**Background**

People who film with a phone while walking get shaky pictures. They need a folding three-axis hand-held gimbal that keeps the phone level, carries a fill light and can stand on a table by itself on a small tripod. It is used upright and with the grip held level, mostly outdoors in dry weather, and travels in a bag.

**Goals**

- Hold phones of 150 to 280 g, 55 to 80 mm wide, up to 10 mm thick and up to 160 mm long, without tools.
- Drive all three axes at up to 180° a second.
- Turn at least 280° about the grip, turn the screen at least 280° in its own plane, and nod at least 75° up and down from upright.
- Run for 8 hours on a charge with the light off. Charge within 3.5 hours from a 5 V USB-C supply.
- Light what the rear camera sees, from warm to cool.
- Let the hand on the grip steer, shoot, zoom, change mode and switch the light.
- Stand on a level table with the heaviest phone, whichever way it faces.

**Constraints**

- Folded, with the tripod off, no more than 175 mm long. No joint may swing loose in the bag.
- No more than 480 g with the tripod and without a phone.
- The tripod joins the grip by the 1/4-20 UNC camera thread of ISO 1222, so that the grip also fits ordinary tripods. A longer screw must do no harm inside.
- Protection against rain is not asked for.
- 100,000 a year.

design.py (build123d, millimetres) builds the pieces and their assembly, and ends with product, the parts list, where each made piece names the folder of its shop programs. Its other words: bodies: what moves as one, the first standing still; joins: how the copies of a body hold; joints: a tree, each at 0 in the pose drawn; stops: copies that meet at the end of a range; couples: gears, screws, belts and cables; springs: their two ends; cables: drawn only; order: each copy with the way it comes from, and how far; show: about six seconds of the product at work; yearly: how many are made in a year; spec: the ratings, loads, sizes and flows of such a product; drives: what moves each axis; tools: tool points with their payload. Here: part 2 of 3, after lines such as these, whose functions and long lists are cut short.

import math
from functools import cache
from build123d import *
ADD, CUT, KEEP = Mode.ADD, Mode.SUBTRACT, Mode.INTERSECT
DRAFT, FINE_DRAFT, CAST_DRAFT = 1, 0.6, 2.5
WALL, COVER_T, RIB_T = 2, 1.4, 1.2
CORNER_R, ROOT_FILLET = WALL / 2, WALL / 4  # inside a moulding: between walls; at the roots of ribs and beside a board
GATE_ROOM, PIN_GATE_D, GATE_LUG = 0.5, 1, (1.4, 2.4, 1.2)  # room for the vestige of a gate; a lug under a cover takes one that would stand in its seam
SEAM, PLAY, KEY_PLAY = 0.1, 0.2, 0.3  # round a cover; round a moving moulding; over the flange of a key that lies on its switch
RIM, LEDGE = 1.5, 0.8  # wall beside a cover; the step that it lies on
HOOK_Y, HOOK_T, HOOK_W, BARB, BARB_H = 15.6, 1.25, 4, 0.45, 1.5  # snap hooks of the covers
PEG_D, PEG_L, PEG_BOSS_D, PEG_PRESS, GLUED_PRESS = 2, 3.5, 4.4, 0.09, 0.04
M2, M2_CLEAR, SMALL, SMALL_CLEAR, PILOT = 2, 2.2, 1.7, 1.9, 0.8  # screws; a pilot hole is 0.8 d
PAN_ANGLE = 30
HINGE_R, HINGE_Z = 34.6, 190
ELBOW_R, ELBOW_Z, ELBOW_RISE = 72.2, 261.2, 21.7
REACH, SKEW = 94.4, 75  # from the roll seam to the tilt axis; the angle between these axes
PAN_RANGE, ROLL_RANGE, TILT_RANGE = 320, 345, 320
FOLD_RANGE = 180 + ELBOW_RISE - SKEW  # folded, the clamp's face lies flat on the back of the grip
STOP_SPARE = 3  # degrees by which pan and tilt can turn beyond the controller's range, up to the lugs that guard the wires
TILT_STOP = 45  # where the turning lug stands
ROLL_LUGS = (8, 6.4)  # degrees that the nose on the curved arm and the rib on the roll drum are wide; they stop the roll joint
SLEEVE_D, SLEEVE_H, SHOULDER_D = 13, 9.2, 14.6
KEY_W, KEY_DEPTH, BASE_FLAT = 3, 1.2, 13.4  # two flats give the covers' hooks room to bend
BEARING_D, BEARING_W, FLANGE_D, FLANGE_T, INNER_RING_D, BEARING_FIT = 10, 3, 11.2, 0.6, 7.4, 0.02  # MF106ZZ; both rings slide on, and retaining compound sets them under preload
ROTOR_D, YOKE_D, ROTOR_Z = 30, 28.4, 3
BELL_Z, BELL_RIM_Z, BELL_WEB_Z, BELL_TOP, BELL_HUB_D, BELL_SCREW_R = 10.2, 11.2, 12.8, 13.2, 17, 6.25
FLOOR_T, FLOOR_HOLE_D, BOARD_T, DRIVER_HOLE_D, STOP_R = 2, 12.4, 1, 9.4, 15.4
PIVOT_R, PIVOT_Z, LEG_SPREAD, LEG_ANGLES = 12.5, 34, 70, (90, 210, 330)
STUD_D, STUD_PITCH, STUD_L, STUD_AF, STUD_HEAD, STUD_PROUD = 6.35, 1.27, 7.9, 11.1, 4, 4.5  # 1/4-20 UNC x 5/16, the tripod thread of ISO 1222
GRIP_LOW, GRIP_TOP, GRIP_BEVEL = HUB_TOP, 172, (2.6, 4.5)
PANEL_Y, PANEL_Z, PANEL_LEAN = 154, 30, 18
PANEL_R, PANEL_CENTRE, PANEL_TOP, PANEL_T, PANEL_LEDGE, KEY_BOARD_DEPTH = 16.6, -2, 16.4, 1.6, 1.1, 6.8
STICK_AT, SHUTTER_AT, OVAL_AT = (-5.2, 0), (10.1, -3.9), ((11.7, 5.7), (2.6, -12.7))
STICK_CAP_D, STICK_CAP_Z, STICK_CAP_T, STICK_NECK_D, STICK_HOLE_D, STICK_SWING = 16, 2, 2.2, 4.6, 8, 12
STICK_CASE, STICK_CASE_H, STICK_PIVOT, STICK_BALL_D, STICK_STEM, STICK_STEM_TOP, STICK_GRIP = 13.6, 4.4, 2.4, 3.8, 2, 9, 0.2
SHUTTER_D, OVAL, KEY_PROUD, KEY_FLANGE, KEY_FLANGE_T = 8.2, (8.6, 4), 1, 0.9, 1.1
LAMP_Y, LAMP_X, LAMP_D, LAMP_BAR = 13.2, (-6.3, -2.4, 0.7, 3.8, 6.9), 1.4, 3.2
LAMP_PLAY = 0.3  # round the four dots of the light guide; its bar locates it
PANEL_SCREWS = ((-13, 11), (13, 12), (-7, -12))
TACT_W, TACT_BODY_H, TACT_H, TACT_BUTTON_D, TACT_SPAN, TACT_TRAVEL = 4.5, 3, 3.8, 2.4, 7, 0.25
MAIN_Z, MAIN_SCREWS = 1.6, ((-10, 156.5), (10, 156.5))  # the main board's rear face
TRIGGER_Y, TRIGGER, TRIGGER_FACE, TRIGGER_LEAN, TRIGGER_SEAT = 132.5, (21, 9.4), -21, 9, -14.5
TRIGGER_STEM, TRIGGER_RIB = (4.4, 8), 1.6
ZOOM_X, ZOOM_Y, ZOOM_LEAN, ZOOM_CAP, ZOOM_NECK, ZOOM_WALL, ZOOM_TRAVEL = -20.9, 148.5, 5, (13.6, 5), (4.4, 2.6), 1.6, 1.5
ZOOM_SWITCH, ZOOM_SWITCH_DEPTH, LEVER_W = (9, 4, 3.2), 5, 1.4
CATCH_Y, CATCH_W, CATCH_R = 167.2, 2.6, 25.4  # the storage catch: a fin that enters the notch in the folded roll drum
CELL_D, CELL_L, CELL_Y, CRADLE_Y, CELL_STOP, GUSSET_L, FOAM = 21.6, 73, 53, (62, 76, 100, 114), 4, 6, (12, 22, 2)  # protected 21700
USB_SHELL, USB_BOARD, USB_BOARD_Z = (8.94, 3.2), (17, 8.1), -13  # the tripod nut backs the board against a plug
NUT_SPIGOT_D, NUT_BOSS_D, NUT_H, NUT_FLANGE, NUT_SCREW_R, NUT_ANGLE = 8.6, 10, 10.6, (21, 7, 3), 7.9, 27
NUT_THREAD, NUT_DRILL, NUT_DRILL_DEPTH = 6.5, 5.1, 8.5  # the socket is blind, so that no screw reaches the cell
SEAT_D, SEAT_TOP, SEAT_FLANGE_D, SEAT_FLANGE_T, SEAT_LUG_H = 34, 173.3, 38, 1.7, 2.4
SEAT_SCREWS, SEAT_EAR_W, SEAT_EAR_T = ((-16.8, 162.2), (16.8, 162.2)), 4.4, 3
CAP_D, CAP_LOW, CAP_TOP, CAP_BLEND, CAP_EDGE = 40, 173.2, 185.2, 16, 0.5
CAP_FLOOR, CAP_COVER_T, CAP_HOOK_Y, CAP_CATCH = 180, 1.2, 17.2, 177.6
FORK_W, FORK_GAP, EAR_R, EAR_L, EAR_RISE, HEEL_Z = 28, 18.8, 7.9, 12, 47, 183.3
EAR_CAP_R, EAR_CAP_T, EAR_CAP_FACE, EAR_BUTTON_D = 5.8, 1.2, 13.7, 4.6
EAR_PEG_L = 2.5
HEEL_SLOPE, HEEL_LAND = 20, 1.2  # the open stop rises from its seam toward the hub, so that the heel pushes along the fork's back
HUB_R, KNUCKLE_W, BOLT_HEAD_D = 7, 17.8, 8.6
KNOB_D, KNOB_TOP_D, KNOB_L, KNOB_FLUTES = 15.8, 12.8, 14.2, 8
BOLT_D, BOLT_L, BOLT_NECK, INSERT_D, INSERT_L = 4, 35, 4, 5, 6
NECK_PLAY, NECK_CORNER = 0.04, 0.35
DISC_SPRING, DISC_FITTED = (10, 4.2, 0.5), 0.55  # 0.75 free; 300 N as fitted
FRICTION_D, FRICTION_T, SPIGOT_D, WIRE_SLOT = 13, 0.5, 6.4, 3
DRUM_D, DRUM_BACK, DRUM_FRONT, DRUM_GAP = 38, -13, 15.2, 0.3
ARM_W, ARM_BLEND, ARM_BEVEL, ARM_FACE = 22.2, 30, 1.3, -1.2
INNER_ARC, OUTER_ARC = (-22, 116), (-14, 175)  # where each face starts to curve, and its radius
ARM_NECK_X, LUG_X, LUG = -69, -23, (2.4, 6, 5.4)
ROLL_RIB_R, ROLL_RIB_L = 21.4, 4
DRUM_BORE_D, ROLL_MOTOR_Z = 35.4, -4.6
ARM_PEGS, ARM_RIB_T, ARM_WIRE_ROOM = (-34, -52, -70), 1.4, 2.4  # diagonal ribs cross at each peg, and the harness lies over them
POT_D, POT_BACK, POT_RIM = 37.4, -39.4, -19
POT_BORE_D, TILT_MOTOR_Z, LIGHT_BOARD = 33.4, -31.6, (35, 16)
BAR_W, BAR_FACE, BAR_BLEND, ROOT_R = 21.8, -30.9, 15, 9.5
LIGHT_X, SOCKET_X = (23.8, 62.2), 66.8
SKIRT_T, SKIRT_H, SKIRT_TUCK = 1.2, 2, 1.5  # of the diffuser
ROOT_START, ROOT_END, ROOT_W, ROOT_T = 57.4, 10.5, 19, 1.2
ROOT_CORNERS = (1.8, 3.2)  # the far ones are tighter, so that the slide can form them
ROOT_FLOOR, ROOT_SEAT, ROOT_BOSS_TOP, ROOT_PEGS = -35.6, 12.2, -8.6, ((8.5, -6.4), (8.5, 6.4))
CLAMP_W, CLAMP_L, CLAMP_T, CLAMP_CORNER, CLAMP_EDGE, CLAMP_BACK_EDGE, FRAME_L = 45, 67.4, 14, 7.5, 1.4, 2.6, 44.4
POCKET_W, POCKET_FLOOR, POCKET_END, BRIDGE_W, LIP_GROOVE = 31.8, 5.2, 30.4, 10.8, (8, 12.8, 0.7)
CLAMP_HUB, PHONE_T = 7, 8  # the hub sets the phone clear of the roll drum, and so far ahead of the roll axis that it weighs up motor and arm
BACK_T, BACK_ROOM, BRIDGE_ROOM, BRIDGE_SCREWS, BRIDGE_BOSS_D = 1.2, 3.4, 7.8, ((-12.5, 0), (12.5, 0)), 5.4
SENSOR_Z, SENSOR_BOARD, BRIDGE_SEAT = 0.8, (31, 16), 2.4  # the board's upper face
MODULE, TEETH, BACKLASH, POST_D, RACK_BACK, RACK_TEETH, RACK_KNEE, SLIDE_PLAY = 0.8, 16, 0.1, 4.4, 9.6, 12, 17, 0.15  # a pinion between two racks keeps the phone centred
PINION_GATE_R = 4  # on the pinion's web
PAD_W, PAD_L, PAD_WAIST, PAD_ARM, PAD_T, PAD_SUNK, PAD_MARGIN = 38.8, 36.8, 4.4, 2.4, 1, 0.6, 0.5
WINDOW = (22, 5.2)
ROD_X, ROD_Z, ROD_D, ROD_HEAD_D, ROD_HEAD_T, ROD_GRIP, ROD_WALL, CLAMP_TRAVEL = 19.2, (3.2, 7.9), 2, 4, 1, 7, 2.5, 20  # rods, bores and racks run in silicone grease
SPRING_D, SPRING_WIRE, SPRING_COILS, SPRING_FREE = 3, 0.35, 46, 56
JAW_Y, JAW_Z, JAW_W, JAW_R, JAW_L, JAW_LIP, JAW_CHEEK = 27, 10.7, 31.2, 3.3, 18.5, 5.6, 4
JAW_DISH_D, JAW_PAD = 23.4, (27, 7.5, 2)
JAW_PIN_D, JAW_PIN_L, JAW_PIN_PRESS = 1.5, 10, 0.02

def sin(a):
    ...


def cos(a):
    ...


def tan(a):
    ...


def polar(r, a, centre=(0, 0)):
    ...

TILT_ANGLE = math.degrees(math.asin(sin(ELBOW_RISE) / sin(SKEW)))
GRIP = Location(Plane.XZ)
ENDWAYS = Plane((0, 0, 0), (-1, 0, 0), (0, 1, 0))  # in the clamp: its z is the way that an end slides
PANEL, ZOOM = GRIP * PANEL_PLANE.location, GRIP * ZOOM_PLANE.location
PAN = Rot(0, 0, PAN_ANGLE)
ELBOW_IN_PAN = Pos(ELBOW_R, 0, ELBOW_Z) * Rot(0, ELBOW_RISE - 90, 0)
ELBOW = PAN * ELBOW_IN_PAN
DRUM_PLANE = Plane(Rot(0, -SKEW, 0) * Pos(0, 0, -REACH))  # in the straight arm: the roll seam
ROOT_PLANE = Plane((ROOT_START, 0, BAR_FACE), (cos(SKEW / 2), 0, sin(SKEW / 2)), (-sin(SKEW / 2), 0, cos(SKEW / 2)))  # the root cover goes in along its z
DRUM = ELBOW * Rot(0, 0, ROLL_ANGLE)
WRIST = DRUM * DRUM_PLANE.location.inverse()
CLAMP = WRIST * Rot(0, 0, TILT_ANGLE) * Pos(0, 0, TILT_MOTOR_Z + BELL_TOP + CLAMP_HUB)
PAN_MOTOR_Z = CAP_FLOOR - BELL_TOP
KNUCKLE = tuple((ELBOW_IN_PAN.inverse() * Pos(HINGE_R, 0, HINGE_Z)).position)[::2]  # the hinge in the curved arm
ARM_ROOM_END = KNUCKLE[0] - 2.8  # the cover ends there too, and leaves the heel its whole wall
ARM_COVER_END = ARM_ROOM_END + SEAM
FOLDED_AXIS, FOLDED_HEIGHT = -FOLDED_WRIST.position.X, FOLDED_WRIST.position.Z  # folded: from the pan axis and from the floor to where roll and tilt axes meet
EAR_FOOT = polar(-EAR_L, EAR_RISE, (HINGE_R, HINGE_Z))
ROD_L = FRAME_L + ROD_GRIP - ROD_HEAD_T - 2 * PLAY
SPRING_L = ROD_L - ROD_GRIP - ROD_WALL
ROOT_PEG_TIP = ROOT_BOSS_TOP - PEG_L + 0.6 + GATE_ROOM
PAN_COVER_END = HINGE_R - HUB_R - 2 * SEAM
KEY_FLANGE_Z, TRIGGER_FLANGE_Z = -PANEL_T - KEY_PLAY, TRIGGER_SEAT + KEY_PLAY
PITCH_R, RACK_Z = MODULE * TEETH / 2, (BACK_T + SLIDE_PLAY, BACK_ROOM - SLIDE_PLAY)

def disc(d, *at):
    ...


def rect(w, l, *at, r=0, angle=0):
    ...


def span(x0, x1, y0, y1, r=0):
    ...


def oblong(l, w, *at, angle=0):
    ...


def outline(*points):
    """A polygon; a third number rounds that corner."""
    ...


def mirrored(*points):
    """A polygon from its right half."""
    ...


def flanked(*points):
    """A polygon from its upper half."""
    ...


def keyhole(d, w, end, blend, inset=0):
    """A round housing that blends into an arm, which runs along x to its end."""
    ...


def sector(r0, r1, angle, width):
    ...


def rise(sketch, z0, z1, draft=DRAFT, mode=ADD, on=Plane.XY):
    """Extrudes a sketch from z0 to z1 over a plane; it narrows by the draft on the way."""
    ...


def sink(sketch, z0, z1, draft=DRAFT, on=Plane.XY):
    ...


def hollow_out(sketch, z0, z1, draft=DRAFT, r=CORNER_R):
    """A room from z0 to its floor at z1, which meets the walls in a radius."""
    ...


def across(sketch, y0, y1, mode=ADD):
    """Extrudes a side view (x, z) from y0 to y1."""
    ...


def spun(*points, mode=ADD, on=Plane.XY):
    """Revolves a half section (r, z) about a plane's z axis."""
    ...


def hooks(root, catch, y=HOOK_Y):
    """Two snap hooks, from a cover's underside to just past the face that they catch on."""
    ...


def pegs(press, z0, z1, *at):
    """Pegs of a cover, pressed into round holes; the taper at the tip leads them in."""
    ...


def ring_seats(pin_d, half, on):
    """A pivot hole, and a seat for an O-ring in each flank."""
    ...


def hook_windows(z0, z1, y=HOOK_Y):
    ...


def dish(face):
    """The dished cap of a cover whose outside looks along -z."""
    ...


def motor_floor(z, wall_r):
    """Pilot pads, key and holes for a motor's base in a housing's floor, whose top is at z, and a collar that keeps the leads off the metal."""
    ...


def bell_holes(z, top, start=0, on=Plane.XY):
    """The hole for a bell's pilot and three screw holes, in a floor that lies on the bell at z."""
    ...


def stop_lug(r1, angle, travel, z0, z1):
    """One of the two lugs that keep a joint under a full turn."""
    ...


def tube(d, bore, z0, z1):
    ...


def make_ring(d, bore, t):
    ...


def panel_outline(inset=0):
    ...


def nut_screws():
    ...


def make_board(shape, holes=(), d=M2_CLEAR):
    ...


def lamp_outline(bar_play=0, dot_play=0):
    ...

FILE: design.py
def make_thumb_panel():
    with BuildPart() as panel:
        rise(panel_outline(), 0, -PANEL_T, PANEL_LEAN + DRAFT)
        chamfer(panel.faces().sort_by(Axis.Z)[-1].edges(), 0.25)
        rise(disc(4, *PANEL_SCREWS), -PANEL_T, -KEY_BOARD_DEPTH)
        sink(disc(PILOT * SMALL, *PANEL_SCREWS), -KEY_BOARD_DEPTH, -PANEL_T + 0.2, 0)
        for hole in (disc(STICK_HOLE_D, STICK_AT), disc(SHUTTER_D + 2 * PLAY, SHUTTER_AT), oblong(OVAL[0] + 2 * PLAY, OVAL[1] + 2 * PLAY, *OVAL_AT), lamp_outline()):
            sink(hole, 0, -PANEL_T, 0)
    return panel.part


def make_light_guide():
    with BuildPart() as guide:
        rise(span(LAMP_X[0] - 2.2, LAMP_X[-1] + 1.4, LAMP_Y - 1.1, LAMP_Y + 1.1, r=0.5), -PANEL_T, -PANEL_T - 2.9)
        rise(lamp_outline(SEAM, LAMP_PLAY), -PANEL_T, 0.15, 0)
    return guide.part


def key_body(cap, flange):
    rise(flange, KEY_FLANGE_Z, KEY_FLANGE_Z - KEY_FLANGE_T, 0)
    rise(cap, KEY_FLANGE_Z, KEY_PROUD)


def make_oval_key():
    with BuildPart() as key:
        key_body(oblong(*OVAL), rect(OVAL[0] - 1.4, OVAL[1] + 2 * KEY_FLANGE, r=1))
        fillet(key.faces().sort_by(Axis.Z)[-1].edges(), 0.5)
        rise(oblong(*OVAL), KEY_FLANGE_Z, KEY_FLANGE_Z - KEY_FLANGE_T, 0)
    return key.part


def make_shutter_key():
    with BuildPart() as key:
        key_body(disc(SHUTTER_D), disc(SHUTTER_D + 2 * KEY_FLANGE))
        fillet(key.faces().sort_by(Axis.Z)[-1].edges(), 0.5)
        sink(disc(2.8), KEY_PROUD, KEY_PROUD - 0.4, 30)
        sink(span(-SHUTTER_D, GATE_ROOM - KEY_FLANGE - SHUTTER_D / 2, -SHUTTER_D, SHUTTER_D), KEY_FLANGE_Z, KEY_FLANGE_Z - KEY_FLANGE_T, 0)  # a flat for the gate
    return key.part


def make_joystick_cap():
    r, top = STICK_CAP_D / 2, STICK_CAP_Z + STICK_CAP_T
    with BuildPart() as cap:
        spun((0, -1.2), (STICK_NECK_D / 2 - 0.06, -1.2), (STICK_NECK_D / 2, STICK_CAP_Z), (r, STICK_CAP_Z), (r - 0.1, top, 0.9), (r - 1.6, top), (r - 2.6, top - 0.4), (0, top - 0.4))
        rise(disc(1.8, *[polar(r - 1.1, a) for a in (0, 90, 180, 270)]), top - 0.8, top + 0.35, 12)
        rise(disc(0.8, *[(i * 1.2, j * 1.2) for i in range(-3, 4) for j in range(-3, 4) if i * i + j * j < 14]), top - 0.4, top - 0.15, 25)
        sink(disc(STICK_STEM - STICK_GRIP), -1.2, STICK_STEM_TOP - KEY_BOARD_DEPTH, 0)
    return cap.part


def make_joystick_case():
    with BuildPart() as case:
        rise(rect(STICK_CASE, STICK_CASE, r=1), 0, STICK_CASE_H, 0)
        with Locations((0, 0, STICK_PIVOT)):
            Sphere(STICK_BALL_D / 2 + 0.05, mode=CUT)
        flare = STICK_STEM / 2 / cos(STICK_SWING) + 0.02
        sink(disc(2 * (flare + (STICK_CASE_H - STICK_PIVOT) * tan(STICK_SWING))), STICK_CASE_H, STICK_PIVOT, STICK_SWING)
    return case.part


def make_joystick_stick():
    with BuildPart() as stick:
        with Locations((0, 0, STICK_PIVOT)):
            Sphere(STICK_BALL_D / 2)
        rise(disc(STICK_STEM), STICK_PIVOT, STICK_STEM_TOP, 0)
    return stick.part


def make_tact_body():
    with BuildPart() as body:
        rise(rect(TACT_W, TACT_W), 0, TACT_BODY_H, 0)
        rise(rect(TACT_SPAN, 0.6, (0, 1.5), (0, -1.5)), 0, 0.3, 0)
        sink(disc(TACT_BUTTON_D + 0.1), TACT_BODY_H - 0.8, TACT_BODY_H, 0)
        sink(disc(TACT_BUTTON_D + 0.9), TACT_BODY_H - 1.2 - TACT_TRAVEL, TACT_BODY_H - 0.8, 0)
    return body.part


def make_tact_button():
    with BuildPart() as button:
        rise(disc(TACT_BUTTON_D + 0.8), TACT_BODY_H - 1.2, TACT_BODY_H - 0.8, 0)
        rise(disc(TACT_BUTTON_D), TACT_BODY_H - 0.8, TACT_H, 0)
    return button.part


def make_trigger():
    face = Plane((0, 0, TRIGGER_FACE), (1, 0, 0), (0, sin(TRIGGER_LEAN), cos(TRIGGER_LEAN)))
    with BuildPart() as room:
        rise(oblong(TRIGGER[0] - 3, TRIGGER[1] - 3, angle=90), TRIGGER_SEAT + 2, 2 * TRIGGER_FACE)
        split(bisect_by=face.offset(1.6), keep=Keep.TOP)
    with BuildPart() as trigger:
        rise(oblong(*TRIGGER, angle=90), TRIGGER_FLANGE_Z, 2 * TRIGGER_FACE, FINE_DRAFT)
        split(bisect_by=face, keep=Keep.TOP)
        fillet(trigger.faces().filter_by(GeomType.PLANE).sort_by(Axis.Z)[0].edges(), 1.2)
        rise(oblong(TRIGGER[0] + 2.4, TRIGGER[1] + 2.4, angle=90), TRIGGER_FLANGE_Z, TRIGGER_FLANGE_Z + RIB_T, 0)
        add(room.part, mode=CUT)
        for size in ((TRIGGER_STEM[0], TRIGGER_RIB), (TRIGGER_RIB, TRIGGER_STEM[1])):  # a cross that reaches the switch
            rise(rect(*size), TRIGGER_FACE + 0.9, MAIN_Z - TACT_H, FINE_DRAFT)
    return trigger.part


def make_zoom_slider():
    """x along its travel, z outward."""
    half, inside = ZOOM_CAP[0] / 2, -ZOOM_WALL - SEAM
    with BuildPart() as slider:
        rise(oblong(*ZOOM_CAP), SEAM, 2.7, 4)
        across(disc(17, (0, 9.8)), -half, half, CUT)  # saddle for the thumb
        across(disc(0.7, *[(x, 1.25 + x * x / 17) for x in (-2.8, -1.4, 0, 1.4, 2.8)]), -1.9, 1.9)
        rise(rect(*ZOOM_NECK), SEAM, inside, 0)
        rise(rect(ZOOM_CAP[0] - 2, ZOOM_CAP[1], r=0.8), inside, inside - RIB_T, 0)
        rise(rect(*ZOOM_NECK), inside - RIB_T, inside - 2.6, 0)
        sink(rect(LEVER_W + SEAM, ZOOM_CAP[1]), inside - RIB_T, inside - 3, 0)
    return slider.part


def make_zoom_switch():
    """In the slider's frame; it stands on the main board."""
    with BuildPart() as case:
        rise(rect(ZOOM_SWITCH[0], ZOOM_SWITCH[2]), -ZOOM_SWITCH_DEPTH, -ZOOM_SWITCH_DEPTH - ZOOM_SWITCH[1], 0)
        sink(rect(LEVER_W + 2 * ZOOM_TRAVEL + 0.1, LEVER_W + 0.1), -ZOOM_SWITCH_DEPTH, -ZOOM_SWITCH_DEPTH - 1, 0)
        sink(rect(LEVER_W + 2 * ZOOM_TRAVEL + 2.1, LEVER_W + 0.7), -ZOOM_SWITCH_DEPTH - 1, -ZOOM_SWITCH_DEPTH - 2.6, 0)
    return case.part


def make_zoom_lever():
    with BuildPart() as lever:
        rise(rect(LEVER_W, LEVER_W), -ZOOM_WALL - RIB_T - 0.3, -ZOOM_SWITCH_DEPTH - 1.05, 0)
        rise(rect(LEVER_W + 2, LEVER_W + 0.6), -ZOOM_SWITCH_DEPTH - 1.05, -ZOOM_SWITCH_DEPTH - 2.55, 0)
    return lever.part


def make_cell():
    with BuildPart() as cell:
        Cylinder(CELL_D / 2, CELL_L, align=(Align.CENTER, Align.CENTER, Align.MIN))
        fillet(cell.edges().filter_by(GeomType.CIRCLE), 1)
    return cell.part


def make_foam_pad():
    with BuildPart() as pad:
        rise(rect(*FOAM[:2], r=1), 0, FOAM[2], 0)
    return pad.part


def make_tripod_nut(cast=False):
    with BuildPart() as nut:
        rise(disc(NUT_SPIGOT_D), WALL + SEAM, 0.1, CAST_DRAFT)
        rise(oblong(*NUT_FLANGE[:2], angle=NUT_ANGLE), WALL + SEAM, WALL + SEAM + NUT_FLANGE[2], CAST_DRAFT)
        rise(disc(NUT_BOSS_D), WALL + SEAM, NUT_H, CAST_DRAFT)
        if cast:
            sink(disc(NUT_DRILL - 0.4), 0, NUT_DRILL_DEPTH - 0.5, CAST_DRAFT)
        else:
            spun((0, 0), (STUD_D / 2, 0), (STUD_D / 2, NUT_THREAD), (NUT_DRILL / 2, NUT_THREAD), (NUT_DRILL / 2, NUT_DRILL_DEPTH), (0, NUT_DRILL_DEPTH + NUT_DRILL / 2 / tan(59)), mode=CUT)  # 1/4-20 UNC, ISO 1222
            sink(disc(M2, *nut_screws()), 0, NUT_H, 0)
    return nut.part


def make_pan_seat():
    low, flange, bore = PAN_MOTOR_Z - FLOOR_T, GRIP_TOP - WALL - PLAY, ROTOR_D / 2 + 0.5
    with BuildPart() as seat:
        spun((0, low), (SEAT_D / 2 - 0.06, low, 0.5), (SEAT_D / 2, flange - SEAT_FLANGE_T), (SEAT_FLANGE_D / 2, flange - SEAT_FLANGE_T), (SEAT_FLANGE_D / 2 - 0.05, flange), (SEAT_D / 2, flange),
             (SEAT_D / 2 - 0.06, SEAT_TOP), (bore + 0.1, SEAT_TOP), (bore, PAN_MOTOR_Z), (0, PAN_MOTOR_Z))
        sink(span(-KEY_W / 2 - SEAM, KEY_W / 2 + SEAM, SEAT_D / 2 + 0.4, SEAT_D), low, SEAT_TOP, 0)
        rise(sector(bore + 0.15, SEAT_D / 2 - 0.1, PAN_ANGLE + 180, (360 - PAN_RANGE - STOP_SPARE) / 2), SEAT_TOP, SEAT_TOP + SEAT_LUG_H, 0)
        for x, z in SEAT_SCREWS:  # ears that are screwed to the rear shell
            half = SEAT_EAR_W / 2
            with BuildPart():
                across(outline((x - half, flange - SEAT_FLANGE_T), (x - half + 0.1, z - half, 1.5), (x + half - 0.1, z - half, 1.5), (x + half, flange - SEAT_FLANGE_T)), -SEAT_EAR_T, 0)
                sink(disc(2 * bore + 1), PAN_MOTOR_Z - FLOOR_T / 2, SEAT_TOP, 0)
                rise(disc(SEAT_FLANGE_D), z - half, SEAT_TOP, 0, KEEP)
        across(disc(M2_CLEAR, *SEAT_SCREWS), -SEAT_EAR_T, 0, CUT)
        motor_floor(PAN_MOTOR_Z, bore)
    return seat.part


def make_usb_socket():
    """USB Type-C receptacle; its mouth is at z = 0."""
    with BuildPart() as socket:
        rise(oblong(*USB_SHELL), 0, 6.8, 0)
        sink(oblong(8.34, 2.56), 0, 5.6, 0)
        rise(rect(6.7, 0.7), 1.2, 5.6, 0)
    return socket.part


# Pan cap and hinge

def ear_outline(r):
    return oblong(EAR_L + 2 * r, 2 * r, polar(-EAR_L / 2, EAR_RISE, (HINGE_R, HINGE_Z)), angle=EAR_RISE)


def fork_back(z, inset=0):
    """How far out the sloping back of the fork is at a height."""
    return HINGE_R + (EAR_R - inset) / sin(EAR_RISE) + (z - HINGE_Z) / tan(EAR_RISE)


def pan_cover_outline():
    with BuildSketch() as sketch:
        Circle(CAP_D / 2 - RIM - SEAM)
        add(span(0, PAN_COVER_END, SEAM - FORK_GAP / 2, FORK_GAP / 2 - SEAM))
    return sketch.sketch


def neck_hole():
    """The corners of the bolt's square neck bite into the rounded ones of this hole: it neither turns nor drops out when the knob is off."""
    return rect(BOLT_NECK + NECK_PLAY, BOLT_NECK + NECK_PLAY, (HINGE_R, HINGE_Z), r=NECK_CORNER)

def make_pan_cap():
    top, room_r, seam = HINGE_Z + EAR_R + 1, CAP_D / 2 - 1.8, (fork_back(HEEL_Z), HEEL_Z)
    with BuildPart() as side:
        across(outline((-CAP_D, CAP_LOW), (fork_back(CAP_LOW), CAP_LOW, 7), (fork_back(CAP_TOP - 1), CAP_TOP - 1), (HINGE_R, HINGE_Z), (fork_back(HINGE_Z - 2, 2 * EAR_R), HINGE_Z - 2),
                       (fork_back(CAP_TOP, 2 * EAR_R), CAP_TOP, 4), (-CAP_D, CAP_TOP)), -CAP_D, CAP_D)
        across(ear_outline(EAR_R), -CAP_D, CAP_D)
    with BuildPart() as pocket:  # between the ears; it holds the slack of the harness
        rise(span(0, 2 * HINGE_R, -FORK_GAP / 2 - 0.1, FORK_GAP / 2 + 0.1), top, CAP_LOW + WALL, 0.5)
        across(outline((fork_back(CAP_LOW, WALL), CAP_LOW), (fork_back(HEEL_Z, WALL), HEEL_Z), polar(-HEEL_LAND, -HEEL_SLOPE, seam), seam,
                       (3 * HINGE_R, HEEL_Z), (3 * HINGE_R, CAP_LOW)), -CAP_D, CAP_D, CUT)
        sink(disc(CAP_D), CAP_LOW, CAP_FLOOR + FLOOR_T)
        fillet([e for e in pocket.edges() if CAP_D / 3 < (e @ 0.5).X < 2 * HINGE_R - 2 and (e @ 0.5).Z < CAP_FLOOR + 1], CORNER_R)
    with BuildPart() as cap:
        rise(keyhole(CAP_D, FORK_W, 2 * HINGE_R, CAP_BLEND), CAP_LOW, top, FINE_DRAFT)
        add(side.part, mode=KEEP)
        chamfer([e for e in cap.edges() if (e @ 0.5).Z > CAP_LOW + 0.01 and abs((e % 0.5).Z) < 0.99 and (abs((e @ 0.5).Y) > FORK_W / 2 - 1 or (e @ 0.5).X < 0)], CAP_EDGE)
        add(pocket.part, mode=CUT)
        hollow_out(disc(2 * room_r), CAP_LOW, CAP_FLOOR)
        sink(disc(CAP_D - 2 * RIM), CAP_TOP + 0.5, CAP_TOP - CAP_COVER_T, 0)
        hollow_out(disc(CAP_D - 2 * (RIM + LEDGE)), CAP_TOP, CAP_FLOOR + FLOOR_T, 0)
        rise(rect(HOOK_W + 3, 1.4, (0, CAP_HOOK_Y + 0.75), (0, -CAP_HOOK_Y - 0.75)), CAP_FLOOR, CAP_CATCH, 0)
        hook_windows(CAP_FLOOR + FLOOR_T + CORNER_R, CAP_CATCH, CAP_HOOK_Y)
        stop_lug(room_r + 0.5, 0, PAN_RANGE, CAP_FLOOR, SEAT_TOP + 0.4)
        bell_holes(CAP_FLOOR, CAP_FLOOR + FLOOR_T, 180)
        across(disc(2 * HUB_R + 3.6, (HINGE_R, HINGE_Z)), -WIRE_SLOT / 2, WIRE_SLOT / 2, CUT)
        across(disc(2 * HUB_R + 0.6, (HINGE_R, HINGE_Z)), 0.15 - FORK_GAP / 2, FORK_GAP / 2 - 0.15, CUT)
        for s in (1, -1):
            across(ear_outline(EAR_CAP_R + SEAM), *sorted((s * (EAR_CAP_FACE - EAR_CAP_T), s * FORK_W)), CUT)
            across(disc(PEG_D, EAR_FOOT), *sorted((s * (FORK_GAP / 2 - 1), s * FORK_W)), CUT)
        across(disc(BOLT_D + PLAY, (HINGE_R, HINGE_Z)), -FORK_W, 0, CUT)
        across(neck_hole(), 0, FORK_W, CUT)
    return cap.part


def make_pan_cover():
    with BuildPart() as cover:
        rise(pan_cover_outline(), CAP_TOP - CAP_COVER_T, CAP_TOP, 0)
        hooks(CAP_TOP - CAP_COVER_T, CAP_CATCH, CAP_HOOK_Y)
    return cover.part


def make_ear_cap():
    """The bolt passes at the origin; the face is at z = 0."""
    with BuildPart() as cap:
        rise(oblong(EAR_L + 2 * EAR_CAP_R, 2 * EAR_CAP_R, (-EAR_L / 2, 0)), -EAR_CAP_T, 0, 0)
        rise(disc(EAR_BUTTON_D, (-EAR_L, 0)), 0, 0.7, 25)
        rise(disc(PEG_D - PLAY, (-EAR_L, 0)), -EAR_CAP_T, -EAR_CAP_T - EAR_PEG_L, 0)
        sink(disc(BOLT_NECK * math.sqrt(2) + 2 * PLAY), 0, -EAR_CAP_T, 0)
    return cap.part


def make_hinge_bolt():
    with BuildPart() as bolt:
        spun((0, -BOLT_L), (BOLT_D / 2 - 0.4, -BOLT_L), (BOLT_D / 2, 0.4 - BOLT_L), (BOLT_D / 2, 0), (BOLT_HEAD_D / 2, 0), (BOLT_HEAD_D / 2, 0.5), (BOLT_HEAD_D / 4, 1.6, 4), (0, 1.6))
        rise(rect(BOLT_NECK, BOLT_NECK), 0, -BOLT_NECK, 0)
    return bolt.part


def make_lock_knob():
    r, top = KNOB_D / 2, KNOB_TOP_D / 2
    with BuildPart() as knob:
        spun((0, 0), (r, 0), (r - 0.3, KNOB_L - 2.4), (top, KNOB_L - 1.2), (top - 0.05, KNOB_L, 0.5), (0, KNOB_L))
        for k in range(KNOB_FLUTES):
            a = 360 * (k + 0.5) / KNOB_FLUTES
            flute = Plane((*polar(r + 0.9, a), 1.4), z_dir=(-cos(a) * 0.05, -sin(a) * 0.05, 1))
            spun((0, 0), (1.6, 0, 1.5), (1.7, KNOB_L), (0, KNOB_L), mode=CUT, on=flute)
        spun((INSERT_D / 2 + 2.1, 0), (INSERT_D / 2 + 3.4, 0), (INSERT_D / 2 + 3.2, INSERT_L - 1), (INSERT_D / 2 + 2.2, INSERT_L - 1), mode=CUT)
        spun((0, 0), (INSERT_D / 2, 0), (INSERT_D / 2, INSERT_L), (INSERT_D / 2 - 0.1, KNOB_L - WALL), (0, KNOB_L - WALL), mode=CUT)
    return knob.part


def make_disc_spring():
    (d, bore, t), cone = DISC_SPRING, DISC_FITTED - DISC_SPRING[2]
    with BuildPart() as spring:
        spun((bore / 2, cone), (d / 2, 0), (d / 2, t), (bore / 2, DISC_FITTED))
    return spring.part


def make_insert():
    with BuildPart() as insert:
        tube(INSERT_D, BOLT_D, -INSERT_L, 0)
    return insert.part


# Curved arm

def arm_level(x, face, arc, inset=0):
    """The height of the inner or outer face at x; an inset goes toward the centre of its curve."""
    start, r = arc
    return face + r - math.sqrt((r - inset) ** 2 - min(x - start, 0) ** 2)


def over_face(face, arc, inset=0):
    """Seen from the side: all that lies on the clamp's side of the inner or outer face."""
    end, start = KNUCKLE[0] - 2 * HUB_R, arc[0]
    with BuildSketch() as sketch:
        with BuildLine():
            ThreePointArc(*[(x, arm_level(x, face, arc, inset)) for x in (end, (end + start) / 2, start)])
            Polyline((start, face + inset), (DRUM_D, face + inset), (DRUM_D, DRUM_D), (end, DRUM_D), (end, arm_level(end, face, arc, inset)))
        make_face()
    return sketch.sketch


def arm_plan(inset, end):
    """The cover, or the room under it: it narrows between the ears of the fork."""
    with BuildSketch() as sketch:
        add(keyhole(DRUM_D, ARM_W, ARM_NECK_X, ARM_BLEND, inset))
        add(span(end, 0, inset - KNUCKLE_W / 2, KNUCKLE_W / 2 - inset))
    return sketch.sketch


def arm_relief():
    """Seen from the side: what the ears of the fork sweep as the arm folds."""
    with BuildSketch() as sketch:
        way = EAR_RISE + 90 + ELBOW_RISE - FOLD_RANGE
        add(oblong(3 * EAR_L + 2 * EAR_R + 0.8, 2 * EAR_R + 0.8, polar(1.5 * EAR_L, way, KNUCKLE), angle=way))
        add(rect(2 * EAR_L, 4 * EAR_L, polar(4.5 - EAR_L, -27, KNUCKLE), angle=-27))
    return sketch.sketch


def arm_bevel(s):
    """Cuts the bevel along one inner edge of the arm; it runs out into the drum."""
    blend_x, sections = -math.sqrt((DRUM_D / 2 + ARM_BLEND) ** 2 - (ARM_W / 2 + ARM_BLEND) ** 2), []
    for x in range(-82, -11, 5):
        z, b = arm_level(x, ARM_FACE, INNER_ARC), ARM_BEVEL if x < -12 else -0.3
        y = ARM_W / 2 + ARM_BLEND - math.sqrt(ARM_BLEND ** 2 - max(x - blend_x, 0) ** 2) - (z - DRUM_BACK) * tan(FINE_DRAFT)
        sections.append(Wire.make_polygon([(x, s * (y - b - 1), z + 1), (x, s * (y + 1), z - b - 1), (x, s * (y + 1), z + 1)]))
    return Solid.make_loft(sections)


def arm_ribs():
    """Left standing in the channel: a lattice that makes it stiff against twisting."""
    pitch = ARM_PEGS[0] - ARM_PEGS[1]
    with BuildPart(mode=Mode.PRIVATE) as ribs:
        for x in (ARM_PEGS[0] + pitch, *ARM_PEGS):
            level = arm_level(x, DRUM_BACK, OUTER_ARC)
            for angle in (45, -45):
                rise(rect(pitch * math.sqrt(2) + ARM_RIB_T, ARM_RIB_T + 0.15, (x, 0), angle=angle), level + 16, level - 2, 0.5)
        across(over_face(DRUM_BACK, OUTER_ARC, COVER_T + ARM_WIRE_ROOM), -DRUM_D, DRUM_D, KEEP)
        rise(span(ARM_PEGS[-1], -DRUM_D / 2 + 3, -DRUM_D, DRUM_D), DRUM_BACK, DRUM_D, 0, KEEP)
    return ribs.part


def make_curved_arm():
    end, heel = ARM_ROOM_END, Plane(ELBOW_IN_PAN.inverse() * Pos(fork_back(HEEL_Z), 0, HEEL_Z) * Rot(0, HEEL_SLOPE, 0))
    floor, spigot = ROLL_MOTOR_Z - FLOOR_T, KNUCKLE_W / 2 + FRICTION_T - SLIDE_PLAY
    with BuildPart() as room:
        rise(arm_plan(RIM + LEDGE, end), DRUM_BACK, DRUM_D / 2, FINE_DRAFT)
        with BuildPart(mode=CUT):
            across(over_face(ARM_FACE, INNER_ARC, -WALL), -DRUM_D, DRUM_D)
            across(disc(2 * (HUB_R - WALL), KNUCKLE), -DRUM_D, DRUM_D, CUT)
        sink(disc(DRUM_D - 1.4), floor, 0, 0)
        add(arm_ribs(), mode=CUT)
        for x in ARM_PEGS:
            sink(disc(PEG_BOSS_D, (x, 0)), arm_level(x, ARM_FACE, INNER_ARC) + 1, arm_level(x + PEG_BOSS_D / 2, DRUM_BACK, OUTER_ARC, COVER_T) + 1.8)
    with BuildPart() as rebate:
        rise(arm_plan(RIM, end), DRUM_BACK - 1, DRUM_D / 2, 0)
        across(over_face(DRUM_BACK, OUTER_ARC, COVER_T), -DRUM_D, DRUM_D, CUT)
    with BuildPart() as arm:
        rise(keyhole(DRUM_D, ARM_W, KNUCKLE[0] - 1.5 * HUB_R, ARM_BLEND), DRUM_BACK, DRUM_D, FINE_DRAFT)
        across(over_face(ARM_FACE, INNER_ARC), -DRUM_D, DRUM_D, CUT)
        across(over_face(DRUM_BACK, OUTER_ARC), -DRUM_D, DRUM_D, KEEP)
        for s in (1, -1):
            add(arm_bevel(s), mode=CUT)
        rise(disc(DRUM_D - 0.3), ARM_FACE - ARM_BEVEL - 0.4, -DRUM_GAP)
        with BuildPart(mode=CUT):  # the heel, which lands on the fork, and the room that the fork needs
            rise(rect(4 * HINGE_R, DRUM_D), 0, -DRUM_D, 0, on=heel)
            rise(span(0, HINGE_R, -DRUM_D, DRUM_D), HEEL_Z, HINGE_Z + HUB_R, 0, on=Plane(ELBOW_IN_PAN.inverse()))
        across(disc(2 * HUB_R, KNUCKLE), -KNUCKLE_W / 2, KNUCKLE_W / 2)
        for s in (1, -1):
            across(arm_relief(), *sorted((s * KNUCKLE_W / 2, s * DRUM_D)), CUT)
        across(disc(SPIGOT_D, KNUCKLE), -spigot, spigot)  # centres the friction washers
        rise(rect(*LUG[:2], (LUG_X, 0), r=0.6), ARM_FACE - 0.5, ARM_FACE + LUG[2], 3)
        rise(sector(DRUM_D / 2 + 0.4, -LUG_X, 180, ROLL_LUGS[0]), ARM_FACE - 0.5, ARM_FACE + LUG[2], FINE_DRAFT)
        add(room.part, mode=CUT)
        add(rebate.part, mode=CUT)
        sink(disc(DRUM_D - 2 * WALL), -DRUM_GAP, ROLL_MOTOR_Z)
        motor_floor(ROLL_MOTOR_Z, DRUM_D / 2 - WALL)
        hook_windows(ROLL_MOTOR_Z, floor)
        for x in ARM_PEGS:
            sink(disc(PEG_D, (x, 0)), DRUM_BACK, arm_level(x, DRUM_BACK, OUTER_ARC, COVER_T) + PEG_L + 2, 0)
        sink(span(KNUCKLE[0] - 2 * HUB_R, KNUCKLE[0], -WIRE_SLOT / 2 - 0.1, WIRE_SLOT / 2 + 0.1), 0, KNUCKLE[1])
        across(disc(BOLT_D + PLAY, KNUCKLE), -DRUM_D, DRUM_D, CUT)
    return arm.part


def make_arm_cover():
    with BuildPart() as cover:
        rise(arm_plan(RIM + SEAM, ARM_COVER_END), DRUM_BACK, DRUM_D / 2, 0)
        across(over_face(DRUM_BACK, OUTER_ARC), -DRUM_D, DRUM_D, KEEP)
        across(over_face(DRUM_BACK, OUTER_ARC, COVER_T), -DRUM_D, DRUM_D, CUT)
        dish(DRUM_BACK)
        hooks(DRUM_BACK + COVER_T, ROLL_MOTOR_Z)
        for x in ARM_PEGS:
            level = arm_level(x, DRUM_BACK, OUTER_ARC, COVER_T)
            pegs(PEG_PRESS, level - 0.7, level + PEG_L + 1.6, (x, 0))
    return cover.part


# Straight arm

def before_root(depth=0):
    """Seen from the side: all that lies in front of the arm's face, its root fillet and the drum's face, taken a depth into them."""
    face = DRUM_PLANE.offset(DRUM_FRONT - depth)
    corner = face.origin + face.x_dir * ((BAR_FACE - depth - face.origin.Z) / face.x_dir.Z)
    far = face.origin + face.x_dir * DRUM_D
    return outline((0, BAR_FACE - depth), (corner.X, corner.Z, ROOT_R + depth), (far.X, far.Z), (0, far.Z))


def root_outline(inset):
    end = ROOT_PLANE.to_local_coords(DRUM_PLANE.from_local_coords((ROOT_END, 0, DRUM_FRONT))).X - inset
    return flanked(*[(x, ROOT_W / 2 - inset, r - inset) for x, r in zip((inset, end), ROOT_CORNERS)])


def root_recess():
    """The rebate for the root cover, and under it the pocket for the roll screws and the harness, with two bosses for the cover's pegs."""
    with BuildPart() as rebate:
        rise(root_outline(0), -DRUM_D, 2 * DRUM_D, 0, on=ROOT_PLANE)
        across(before_root(ROOT_T), -DRUM_D, DRUM_D, KEEP)
    with BuildPart() as recess:
        rise(root_outline(LEDGE - 0.1), 5, -DRUM_D / 2, FINE_DRAFT, on=ROOT_PLANE)
        split(bisect_by=Plane.XY.offset(ROOT_FLOOR), keep=Keep.TOP)
        rise(disc(5, (BELL_SCREW_R, 0)), ROOT_SEAT, DRUM_FRONT, 0, on=DRUM_PLANE)
        sink(rect(2 * DRUM_D, DRUM_D), ROOT_SEAT, -DRUM_D, 0, DRUM_PLANE)  # the floor on the bell
        lip = DRUM_PLANE.from_local_coords((ROOT_END, 0, DRUM_FRONT)).X
        sink(flanked((lip - SEAM, 7.3), (lip - 1, ROOT_W / 2 - 0.6), (lip - 1, ROOT_W), (REACH, ROOT_W)), ROOT_FLOOR, POT_RIM + PLAY, 0)  # out of the cavity half's reach
        with BuildPart(mode=CUT):
            for peg in ROOT_PEGS:
                x, y, _ = ROOT_PLANE.from_local_coords((*peg, ROOT_BOSS_TOP))
                rise(span(x - 2, x + 3, y - math.copysign(PEG_BOSS_D / 2, y), 2 * y), ROOT_FLOOR, BAR_FACE)
            split(bisect_by=ROOT_PLANE.offset(ROOT_BOSS_TOP), keep=Keep.BOTTOM)
        add(rebate.part)
    return recess.part


def catch_notch():
    """In the edge of the roll drum."""
    low, top, half = CATCH_Y - FOLDED_HEIGHT, GRIP_TOP - FOLDED_HEIGHT + 0.4, CATCH_W / 2 + SEAM
    return flanked((low - 2, half + 0.8), (low + 1, half), (top, half))


def along_arm(first, last, z0, z1, mode):
    """Lofts between two sections of the roll drum, in the direction of the arm."""
    loft([DRUM_PLANE.offset(z0) * first, Pos((z0 - z1) / sin(SKEW), 0, 0) * DRUM_PLANE.offset(z0).location * last], mode=mode)


def make_straight_arm(drilled=True):
    r, bell, floor = DRUM_D / 2, ROLL_MOTOR_Z + BELL_TOP, TILT_MOTOR_Z - FLOOR_T
    with BuildPart() as drum_room:
        rise(disc(DRUM_BORE_D + PLAY), DRUM_GAP, DRUM_FRONT - WALL, on=DRUM_PLANE)
        along_arm(disc(DRUM_BORE_D), disc(DRUM_BORE_D - 0.3), DRUM_GAP, DRUM_FRONT, KEEP)  # the side core draws along the arm
        fillet(drum_room.faces().sort_by(Axis(DRUM_PLANE.origin, DRUM_PLANE.z_dir))[-1].edges(), CORNER_R)
        sink(span(-DRUM_D, ROOT_END + 0.6, -ROOT_W / 2 - 1, ROOT_W / 2 + 1, r=3), DRUM_FRONT, bell, on=DRUM_PLANE)
    with BuildPart() as arm:
        rise(keyhole(POT_D, BAR_W, REACH - DRUM_FRONT, BAR_BLEND), POT_BACK, POT_RIM + 4, FINE_DRAFT)
        chamfer(arm.faces().sort_by(Axis.Z)[0].edges(), 0.6)
        for s in (1, -1):  # the arm's flanks flow into the drum
            flank = [(BAR_W / 2 - 1, DRUM_FRONT - 1.4), (BAR_W / 2 + 3.7, DRUM_FRONT - 1.4), (BAR_W / 2 + 3.7, DRUM_FRONT - 0.1), (BAR_W / 2 - 0.1, DRUM_FRONT + 0.1, 3.6),
                     (BAR_W / 2 - 0.3, DRUM_FRONT + 6), (BAR_W / 2 - 1, DRUM_FRONT + 6)]
            rise(outline(*[(s * y, *rest) for y, *rest in flank]), -r, 0, 0, on=Plane(DRUM_PLANE.location * Plane.YZ.location))
        across(before_root(), -DRUM_D, DRUM_D, CUT)
        sink(span(-POT_D, 0, -POT_D, POT_D), BAR_FACE, 0, 0)
        neck = DRUM_FRONT - 0.9  # the arm's back flares out of the drum's side
        spun((0, neck), (r - 0.05, neck), (r - 0.05, DRUM_FRONT - 0.2), (r + 9, DRUM_FRONT + 10), (DRUM_D, DRUM_FRONT + 10), (DRUM_D, -DRUM_D), (0, -DRUM_D), mode=CUT, on=DRUM_PLANE)
        spun((0, DRUM_GAP), (r - 0.2, DRUM_GAP), (r, DRUM_GAP + 0.2), (r, DRUM_FRONT, 1), (0, DRUM_FRONT), on=DRUM_PLANE)
        rise(disc(POT_D - 2 * (BAR_FACE - POT_BACK) * tan(FINE_DRAFT)), BAR_FACE, POT_RIM, FINE_DRAFT)
        rib = [(r - 0.5, DRUM_GAP + 0.2), (ROLL_RIB_R, DRUM_GAP + 0.2), (ROLL_RIB_R, ROLL_RIB_L), (r - 0.5, ROLL_RIB_L + 1.5)]
        add(DRUM_PLANE.location * Rot(0, 0, 180 - ROLL_LUGS[1] / 2) * revolve(Plane.XZ * outline(*rib), Axis.Z, ROLL_LUGS[1], mode=Mode.PRIVATE))  # the roll stop
        rise(disc(5, (SOCKET_X, 0)), POT_BACK + 0.5, POT_BACK - 0.5, 20)
        sink(catch_notch(), 0, FOLDED_AXIS - CATCH_R - KEY_PLAY)
        add(drum_room.part, mode=CUT)
        add(root_recess(), mode=CUT)
        if drilled:
            bell_holes(bell, DRUM_FRONT - ROOT_T, on=DRUM_PLANE)
            sink(disc(PEG_D, *ROOT_PEGS), ROOT_BOSS_TOP + 1, ROOT_BOSS_TOP - PEG_L + 0.6, 0, ROOT_PLANE)
        sink(keyhole(POT_D, BAR_W, LIGHT_X[1], BAR_BLEND, RIM), POT_BACK, POT_BACK + COVER_T, 0)
        hollow_out(keyhole(POT_D, BAR_W, LIGHT_X[1] - LEDGE, BAR_BLEND, RIM + LEDGE - 0.1), POT_BACK, floor, FINE_DRAFT, ROOT_FILLET)
        sink(rect(2 * WALL, 6, (LIGHT_X[1], 0)), floor, ROOT_FLOOR, 0)  # the harness's way to the light
        hollow_out(disc(POT_BORE_D + 0.26), POT_RIM, TILT_MOTOR_Z, FINE_DRAFT)
        sink(rect(HOOK_W + 0.5, 2 * (HOOK_Y + BARB + PLAY)), TILT_MOTOR_Z + CORNER_R, TILT_MOTOR_Z, 0)  # flat seats for the cover's barbs
        motor_floor(TILT_MOTOR_Z, POT_BORE_D / 2)
        hook_windows(TILT_MOTOR_Z, floor)
        stop_lug(POT_BORE_D / 2 + 0.5, TILT_ANGLE + 180 + TILT_STOP, TILT_RANGE, TILT_MOTOR_Z, POT_RIM - 0.2)
        sink(disc(2.4, (SOCKET_X, 0)), POT_BACK - 0.5, POT_BACK + 2.2)
    return arm.part


def make_root_cover():
    """z is the way that it comes off."""
    side = Plane(ROOT_PLANE.location.inverse() * Plane.XZ.location)
    with BuildPart() as cover:
        rise(root_outline(SEAM), -DRUM_D, DRUM_D, 0)
        rise(before_root(ROOT_T), -DRUM_D, DRUM_D, 0, KEEP, side)
        pegs(GLUED_PRESS, 0, ROOT_PEG_TIP, *ROOT_PEGS)
        sink(before_root(), -DRUM_D, DRUM_D, 0, side)
    return cover.part


def make_tilt_cover():
    with BuildPart() as cover:
        rise(keyhole(POT_D, BAR_W, LIGHT_X[0] - SEAM, BAR_BLEND, RIM + SEAM), POT_BACK, POT_BACK + COVER_T, 0)
        dish(POT_BACK)
        hooks(POT_BACK + COVER_T, TILT_MOTOR_Z)
        rise(rect(*GATE_LUG[:2], (LIGHT_X[0] - SEAM - GATE_ROOM - GATE_LUG[0] / 2, 0)), POT_BACK + COVER_T, POT_BACK + COVER_T + GATE_LUG[2])
    return cover.part


def make_diffuser():
    half = BAR_W / 2 - RIM - SEAM
    with BuildPart() as diffuser:
        rise(span(LIGHT_X[0], LIGHT_X[1] - SEAM, -half, half, r=0.5), POT_BACK, POT_BACK + COVER_T, 0)
        for s in (1, -1):  # skirts that are glued to the walls of the arm; their ends lie under the tilt cover
            wall = half - LEDGE + SEAM
            rise(span(LIGHT_X[0] - SKIRT_TUCK, LIGHT_X[1] - LEDGE - PLAY, s * wall, s * (wall - SKIRT_T)), POT_BACK + COVER_T, POT_BACK + COVER_T + SKIRT_H, FINE_DRAFT)
    return diffuser.part


def make_light_board():
    return make_board(rect(*LIGHT_BOARD, r=1))


# Clamp

def pad_outline(play=0):
    """The H of rubber on the clamp's face."""
    inner = PAD_W / 2 - PAD_ARM - play
    with BuildSketch() as sketch:
        RectangleRounded(PAD_W + 2 * play, PAD_L + 2 * play, 0.6)
        for s in (1, -1):
            waist, corner = s * (PAD_WAIST / 2 + play), s * (BRIDGE_W / 2 + 1 + play)
            with BuildLine():
                ThreePointArc((-inner, corner), (0, waist), (inner, corner))
                Polyline((inner, corner), (inner, s * PAD_L), (-inner, s * PAD_L), (-inner, corner))
            make_face(mode=CUT)
    return sketch.sketch


def rod_places():
    """Seen along the rods of the upper end: (x, z) of each. The lower end is the same piece, turned."""
    return [(-ROD_X, ROD_Z[0]), (ROD_X, ROD_Z[1])]


def rod_bore(x, z, s):
    """A bore for the rod that leaves toward s; its step stops the rod's head."""
    step = 2 * PLAY + ROD_HEAD_T + CLAMP_TRAVEL
    wide, narrow, seat = ROD_HEAD_D / 2 + 0.05, SPRING_D / 2 + 0.08, FRAME_L - ROD_WALL
    return spun((0, -1), (wide + (step + 1) * tan(0.5), -1), (wide, step), (narrow + (seat - step) * tan(0.5), step), (narrow, seat), ((ROD_D + PLAY) / 2, seat), ((ROD_D + PLAY) / 2, FRAME_L + 1), (0, FRAME_L + 1),
                mode=Mode.PRIVATE, on=Plane((s * x, -s * FRAME_L / 2, z), z_dir=(0, s, 0)))


def make_clamp_frame():
    half, lean = CLAMP_W / 2, (CLAMP_T - 2 * CLAMP_EDGE) * tan(FINE_DRAFT)
    with BuildPart() as frame:
        across(mirrored((half + 0.03, 0, CLAMP_BACK_EDGE), (half - lean, CLAMP_T, CLAMP_EDGE)), -FRAME_L / 2, FRAME_L / 2)
        for s in (1, -1):
            sink(span(-POCKET_W / 2, POCKET_W / 2, s * BRIDGE_W / 2, s * CLAMP_L, r=2.6), CLAMP_T, POCKET_FLOOR, FINE_DRAFT)
            sink(span(0.2 - POCKET_W / 2, POCKET_W / 2 - 0.2, s * LIP_GROOVE[0], s * LIP_GROOVE[1], r=0.6), POCKET_FLOOR, POCKET_FLOOR - LIP_GROOVE[2], 0)
            with BuildPart(mode=CUT):  # scoop for a fingernail
                spun((0, CLAMP_T - 3), (31.4, CLAMP_T - 3), (34.2, CLAMP_T + 0.2), (0, CLAMP_T + 0.2), on=Plane((0, s * 37, 0)))
                rise(rect(POCKET_W - 4, BRIDGE_W + 4), 0, CLAMP_T + 1, 0, KEEP)
        sink(pad_outline(PAD_MARGIN), CLAMP_T, CLAMP_T - PAD_SUNK, 0)
        sink(rect(POCKET_W, CLAMP_L), 0, BACK_ROOM, FINE_DRAFT)
        for s in (1, -1):  # coring
            sink(span(s * (POST_D / 2 + 0.2), s * RACK_BACK, -BRIDGE_ROOM / 2, BRIDGE_ROOM / 2, r=0.6), BACK_ROOM, CLAMP_T - 3.6, FINE_DRAFT)
        rise(disc(BRIDGE_BOSS_D, *BRIDGE_SCREWS), BACK_ROOM, SENSOR_Z, FINE_DRAFT)
        rise(rect(BRIDGE_BOSS_D / 2, BRIDGE_BOSS_D - 1, *[(math.copysign(POCKET_W / 2 - 1, x), 0) for x, _ in BRIDGE_SCREWS]), BACK_ROOM, SENSOR_Z, 0)
        rise(disc(POST_D), BACK_ROOM, SENSOR_Z + PLAY, 0)  # the pinion's post
        sink(disc(POST_D - 2), SENSOR_Z + PLAY, CLAMP_T - 4.6)
        inner, outer = (PINION_GATE_R + s * (PIN_GATE_D / 2 + GATE_ROOM) for s in (-1, 1))  # the pinion's gate runs in this groove
        spun((inner, BACK_ROOM), (outer, BACK_ROOM), (outer - 0.1, BACK_ROOM + GATE_ROOM + SEAM), (inner + 0.1, BACK_ROOM + GATE_ROOM + SEAM), mode=CUT)
        for s in (1, -1):  # ribs that back the racks
            rise(span(s * (RACK_BACK + SLIDE_PLAY), s * (RACK_BACK + SLIDE_PLAY + RIB_T), -s * FRAME_L / 2, s * (RACK_KNEE - 0.5)), BACK_ROOM, BACK_T, 0)
        sink(disc(3.7, *BRIDGE_SCREWS), CLAMP_T, BRIDGE_SEAT, FINE_DRAFT)
        sink(disc(SMALL_CLEAR, *BRIDGE_SCREWS), 0, CLAMP_T, 0)
        for s in (1, -1):
            for x, z in rod_places():
                add(rod_bore(x, z, s), mode=CUT)
    return frame.part


def make_clamp_back():
    """A plate that closes the frame, on a hub that holds the inertial sensor."""
    half, floor, r = POCKET_W / 2 - SEAM, FLOOR_T - CLAMP_HUB, POT_D / 2 - PLAY
    with BuildPart() as back:
        rise(rect(2 * half, FRAME_L), 0, BACK_T, 0)
        rise(rect(2 * (PITCH_R - MODULE - 0.4), RIB_T, *[(0, s * (FRAME_L - RIB_T) / 2) for s in (1, -1)]), BACK_T, BACK_ROOM)
        spun((0, 0), (r, 0), (r - 0.1, 0.4 - CLAMP_HUB), (r - 0.5, -CLAMP_HUB), (0, -CLAMP_HUB))
        hollow_out(disc(2 * (r - WALL)), BACK_T, floor)
        sink(rect(POT_D, SENSOR_BOARD[1] + 1), BACK_T, 0)
        rise(disc(4.4, *BRIDGE_SCREWS), floor, SENSOR_Z - BOARD_T)
        rise(rect(3, RIB_T, *[(math.copysign(r - 3, x), 0) for x, _ in BRIDGE_SCREWS]), floor, SENSOR_Z - BOARD_T - 1)
        sink(disc(PILOT * SMALL + 0.05, *BRIDGE_SCREWS), SENSOR_Z - BOARD_T, floor - 0.4, FINE_DRAFT)
        bell_holes(-CLAMP_HUB, floor)
        stop_lug(POT_BORE_D / 2 - PLAY, TILT_STOP, TILT_RANGE, -CLAMP_HUB, -CLAMP_HUB - 3.2)
        sink(disc(2.2, (0, -POT_D / 2 - 2)), 0, 0.3)
    return back.part


def make_sensor_board():
    with BuildSketch() as shape:
        Circle(SENSOR_BOARD[0] / 2)
        Rectangle(2 * SENSOR_BOARD[0], SENSOR_BOARD[1], mode=KEEP)
    return make_board(shape.sketch, BRIDGE_SCREWS, SMALL_CLEAR)


def make_pinion():
    """Involute teeth, 20 degrees."""
    base, root, tip = PITCH_R * cos(20), PITCH_R - 1.25 * MODULE, PITCH_R + MODULE
    involute = lambda r: math.degrees(math.sqrt(max((r / base) ** 2 - 1, 0)) - math.acos(min(base / r, 1)))
    half = lambda r: math.degrees((math.pi * MODULE / 2 - BACKLASH / 2) / (2 * PITCH_R)) + involute(PITCH_R) - involute(r)
    with BuildPart() as pinion:
        with BuildSketch(Plane.XY.offset(SENSOR_Z + PLAY + 0.2)):
            with BuildLine():
                for k in range(TEETH):
                    a = (k + 0.5) * 360 / TEETH
                    for s in (1, -1):
                        Line(polar(root, a + s * half(base)), polar(base, a + s * half(base)))
                        ThreePointArc(*[polar(r, a + s * half(r)) for r in (base, PITCH_R + 0.1, tip)])
                    Line(polar(tip, a - half(tip)), polar(tip, a + half(tip)))
                    Line(polar(root, a + half(base)), polar(root, a + 360 / TEETH - half(base)))
            make_face()
        extrude(amount=BACK_ROOM - SEAM - SENSOR_Z - PLAY - 0.2)
        rise(disc(POST_D + 2.6), SENSOR_Z + PLAY + 0.2, SENSOR_Z + SEAM, 0)
        sink(disc(POST_D + PLAY), 0, BACK_ROOM, 0)
    return pinion.part


def make_face_pad():
    with BuildPart() as pad:
        rise(pad_outline(), 0, PAD_T, 0)
    return pad.part


def end_pins(s):
    """The hole for a guide rod in one rail of an end, and the coring beside it."""
    (x, z), other, seam = rod_places()[s > 0], ROD_Z[s < 0], FRAME_L / 2
    return [rise(disc(ROD_D - 0.06, (-x, z)), seam, seam + ROD_GRIP, 0, Mode.PRIVATE, ENDWAYS), rise(disc(2.8, (-x, other - (other > z) * 1.3)), seam, seam + 6, DRAFT, Mode.PRIVATE, ENDWAYS)]


def rack_outline():
    """It reaches through the frame, past the pinion."""
    pitch, root, tip, seam = math.pi * MODULE, PITCH_R + 1.25 * MODULE, PITCH_R - MODULE, FRAME_L / 2
    half = lambda x: pitch / 4 - BACKLASH / 4 + (x - PITCH_R) * tan(20)
    teeth = [(x, (3 - k) * pitch + s * half(x)) for k in range(RACK_TEETH) for x, s in ((root, 1), (tip, 1), (tip, -1), (root, -1))]
    outer = POCKET_W / 2 - KEY_PLAY
    return outline((outer, seam + 1), (WINDOW[0] / 2, seam + 1), (WINDOW[0] / 2, seam), (tip, seam), (tip, RACK_KNEE - 4), (root, RACK_KNEE - 6), *teeth,
                   (root, 0.4 - seam), (RACK_BACK, 0.4 - seam), (RACK_BACK, RACK_KNEE, 0.5), (outer, RACK_KNEE))

def make_clamp_end():
    half, seam, end = CLAMP_W / 2 + 0.03, FRAME_L / 2, CLAMP_L / 2
    with BuildPart() as slider:
        rise(rect(2 * half, 2 * end, r=CLAMP_CORNER), 0, CLAMP_T, FINE_DRAFT)
        for face, r in ((0, CLAMP_BACK_EDGE), (-1, CLAMP_EDGE)):
            fillet(slider.faces().sort_by(Axis.Z)[face].edges(), r)
        split(bisect_by=ENDWAYS.offset(seam), keep=Keep.TOP)
        sink(span(-POCKET_W / 2, POCKET_W / 2, 0, POCKET_END), CLAMP_T, RACK_Z[1], FINE_DRAFT)
        sink(span(-WINDOW[0] / 2, WINDOW[0] / 2, 0, seam + WINDOW[1]), 0, RACK_Z[1], FINE_DRAFT)
        rise(rack_outline(), *RACK_Z, 0)
        for s in (1, -1):
            add(end_pins(s), mode=CUT)
        sink(disc(JAW_PIN_D - JAW_PIN_PRESS, (JAW_Y, JAW_Z)), -half, half, 0, Plane.YZ)
    return slider.part


def jaw_hollows(mode=CUT):
    """The gap between the jaw's cheeks, and the finger dish in its tip."""
    rise(span(JAW_CHEEK - JAW_W / 2, JAW_W / 2 - JAW_CHEEK, -2 * JAW_R, JAW_R + PLAY), -JAW_LIP, JAW_R - WALL, DRAFT, mode, ENDWAYS)
    rise(disc(JAW_DISH_D, (0, 1.5 - JAW_DISH_D / 2)), JAW_L + 1, JAW_L - 0.8, 0, mode, Plane(Rot(DRAFT, 0, 0)))


def make_jaw():
    """The origin is on its pin; y points outward, z along the jaw."""
    half, tip = JAW_W / 2, JAW_L
    with BuildPart() as jaw:
        rise(outline((0, -0.5), (JAW_R, 0), (JAW_R, tip - 0.12, 1.6), (1.8 - JAW_LIP, tip), (-JAW_LIP, tip - 1.3), (-JAW_LIP, tip - 2.2), (0, tip - 4.4, 1)), -half, half, 0, on=Plane.YZ)
        rise(disc(2 * JAW_R), -half, half, 0, on=Plane.YZ)
        jaw_hollows()
        ring_seats(JAW_PIN_D, half, Plane.YZ)
    return jaw.part


def make_jaw_pad():
    with BuildPart() as pad:
        rise(rect(*JAW_PAD[:2], r=1), 0, JAW_PAD[2], 0)
    return pad.part


def make_guide_rod():
    with BuildPart() as rod:
        spun((0, -ROD_HEAD_T), (ROD_HEAD_D / 2, -ROD_HEAD_T, 0.2), (ROD_HEAD_D / 2, 0), (ROD_D / 2, 0), (ROD_D / 2, ROD_L - 0.3), (ROD_D / 2 - 0.2, ROD_L), (0, ROD_L))
    return rod.part


def make_clamp_spring():
    return make_ring(SPRING_D, SPRING_D - 2 * SPRING_WIRE, SPRING_L)


# Places. The motors stand in the order pan, roll, tilt.

FLIP, HALF_TURN = Rot(180, 0, 0), Rot(0, 0, 180)
STATORS = [Pos(0, 0, PAN_MOTOR_Z), ELBOW * Pos(0, 0, ROLL_MOTOR_Z), WRIST * Pos(0, 0, TILT_MOTOR_Z)]
ROTORS = [PAN * Pos(0, 0, PAN_MOTOR_Z) * HALF_TURN, DRUM * Pos(0, 0, ROLL_MOTOR_Z), CLAMP * Pos(0, 0, -CLAMP_HUB - BELL_TOP)]
BEARING_SEATS = [Pos(0, 0, -FLANGE_T), Pos(0, 0, SLEEVE_H + FLANGE_T) * FLIP]
DRIVERS = [m * Pos(0, 0, -FLOOR_T) * FLIP for m in STATORS]
LEGS = [Rot(0, 0, a) * Pos(PIVOT_R, 0, PIVOT_Z) * Rot(0, 90 - LEG_SPREAD, 0) for a in LEG_ANGLES]
HINGE = PAN * Pos(HINGE_R, 0, HINGE_Z) * Rot(90, 0, 0)  # z toward the knob
ENDS = [CLAMP, CLAMP * HALF_TURN]
JAWS = [end * Pos(0, JAW_Y, JAW_Z) for end in ENDS]
RODS = [end * Pos(x, FRAME_L / 2 + ROD_GRIP - ROD_L, z) * Rot(-90, 0, 0) for end in ENDS for x, z in rod_places()]
KEY_BOARD = PANEL * Pos(0, 0, -KEY_BOARD_DEPTH - BOARD_T)
MAIN_BOARD = GRIP * Pos(0, 0, MAIN_Z + BOARD_T) * Rot(0, 180, 0)
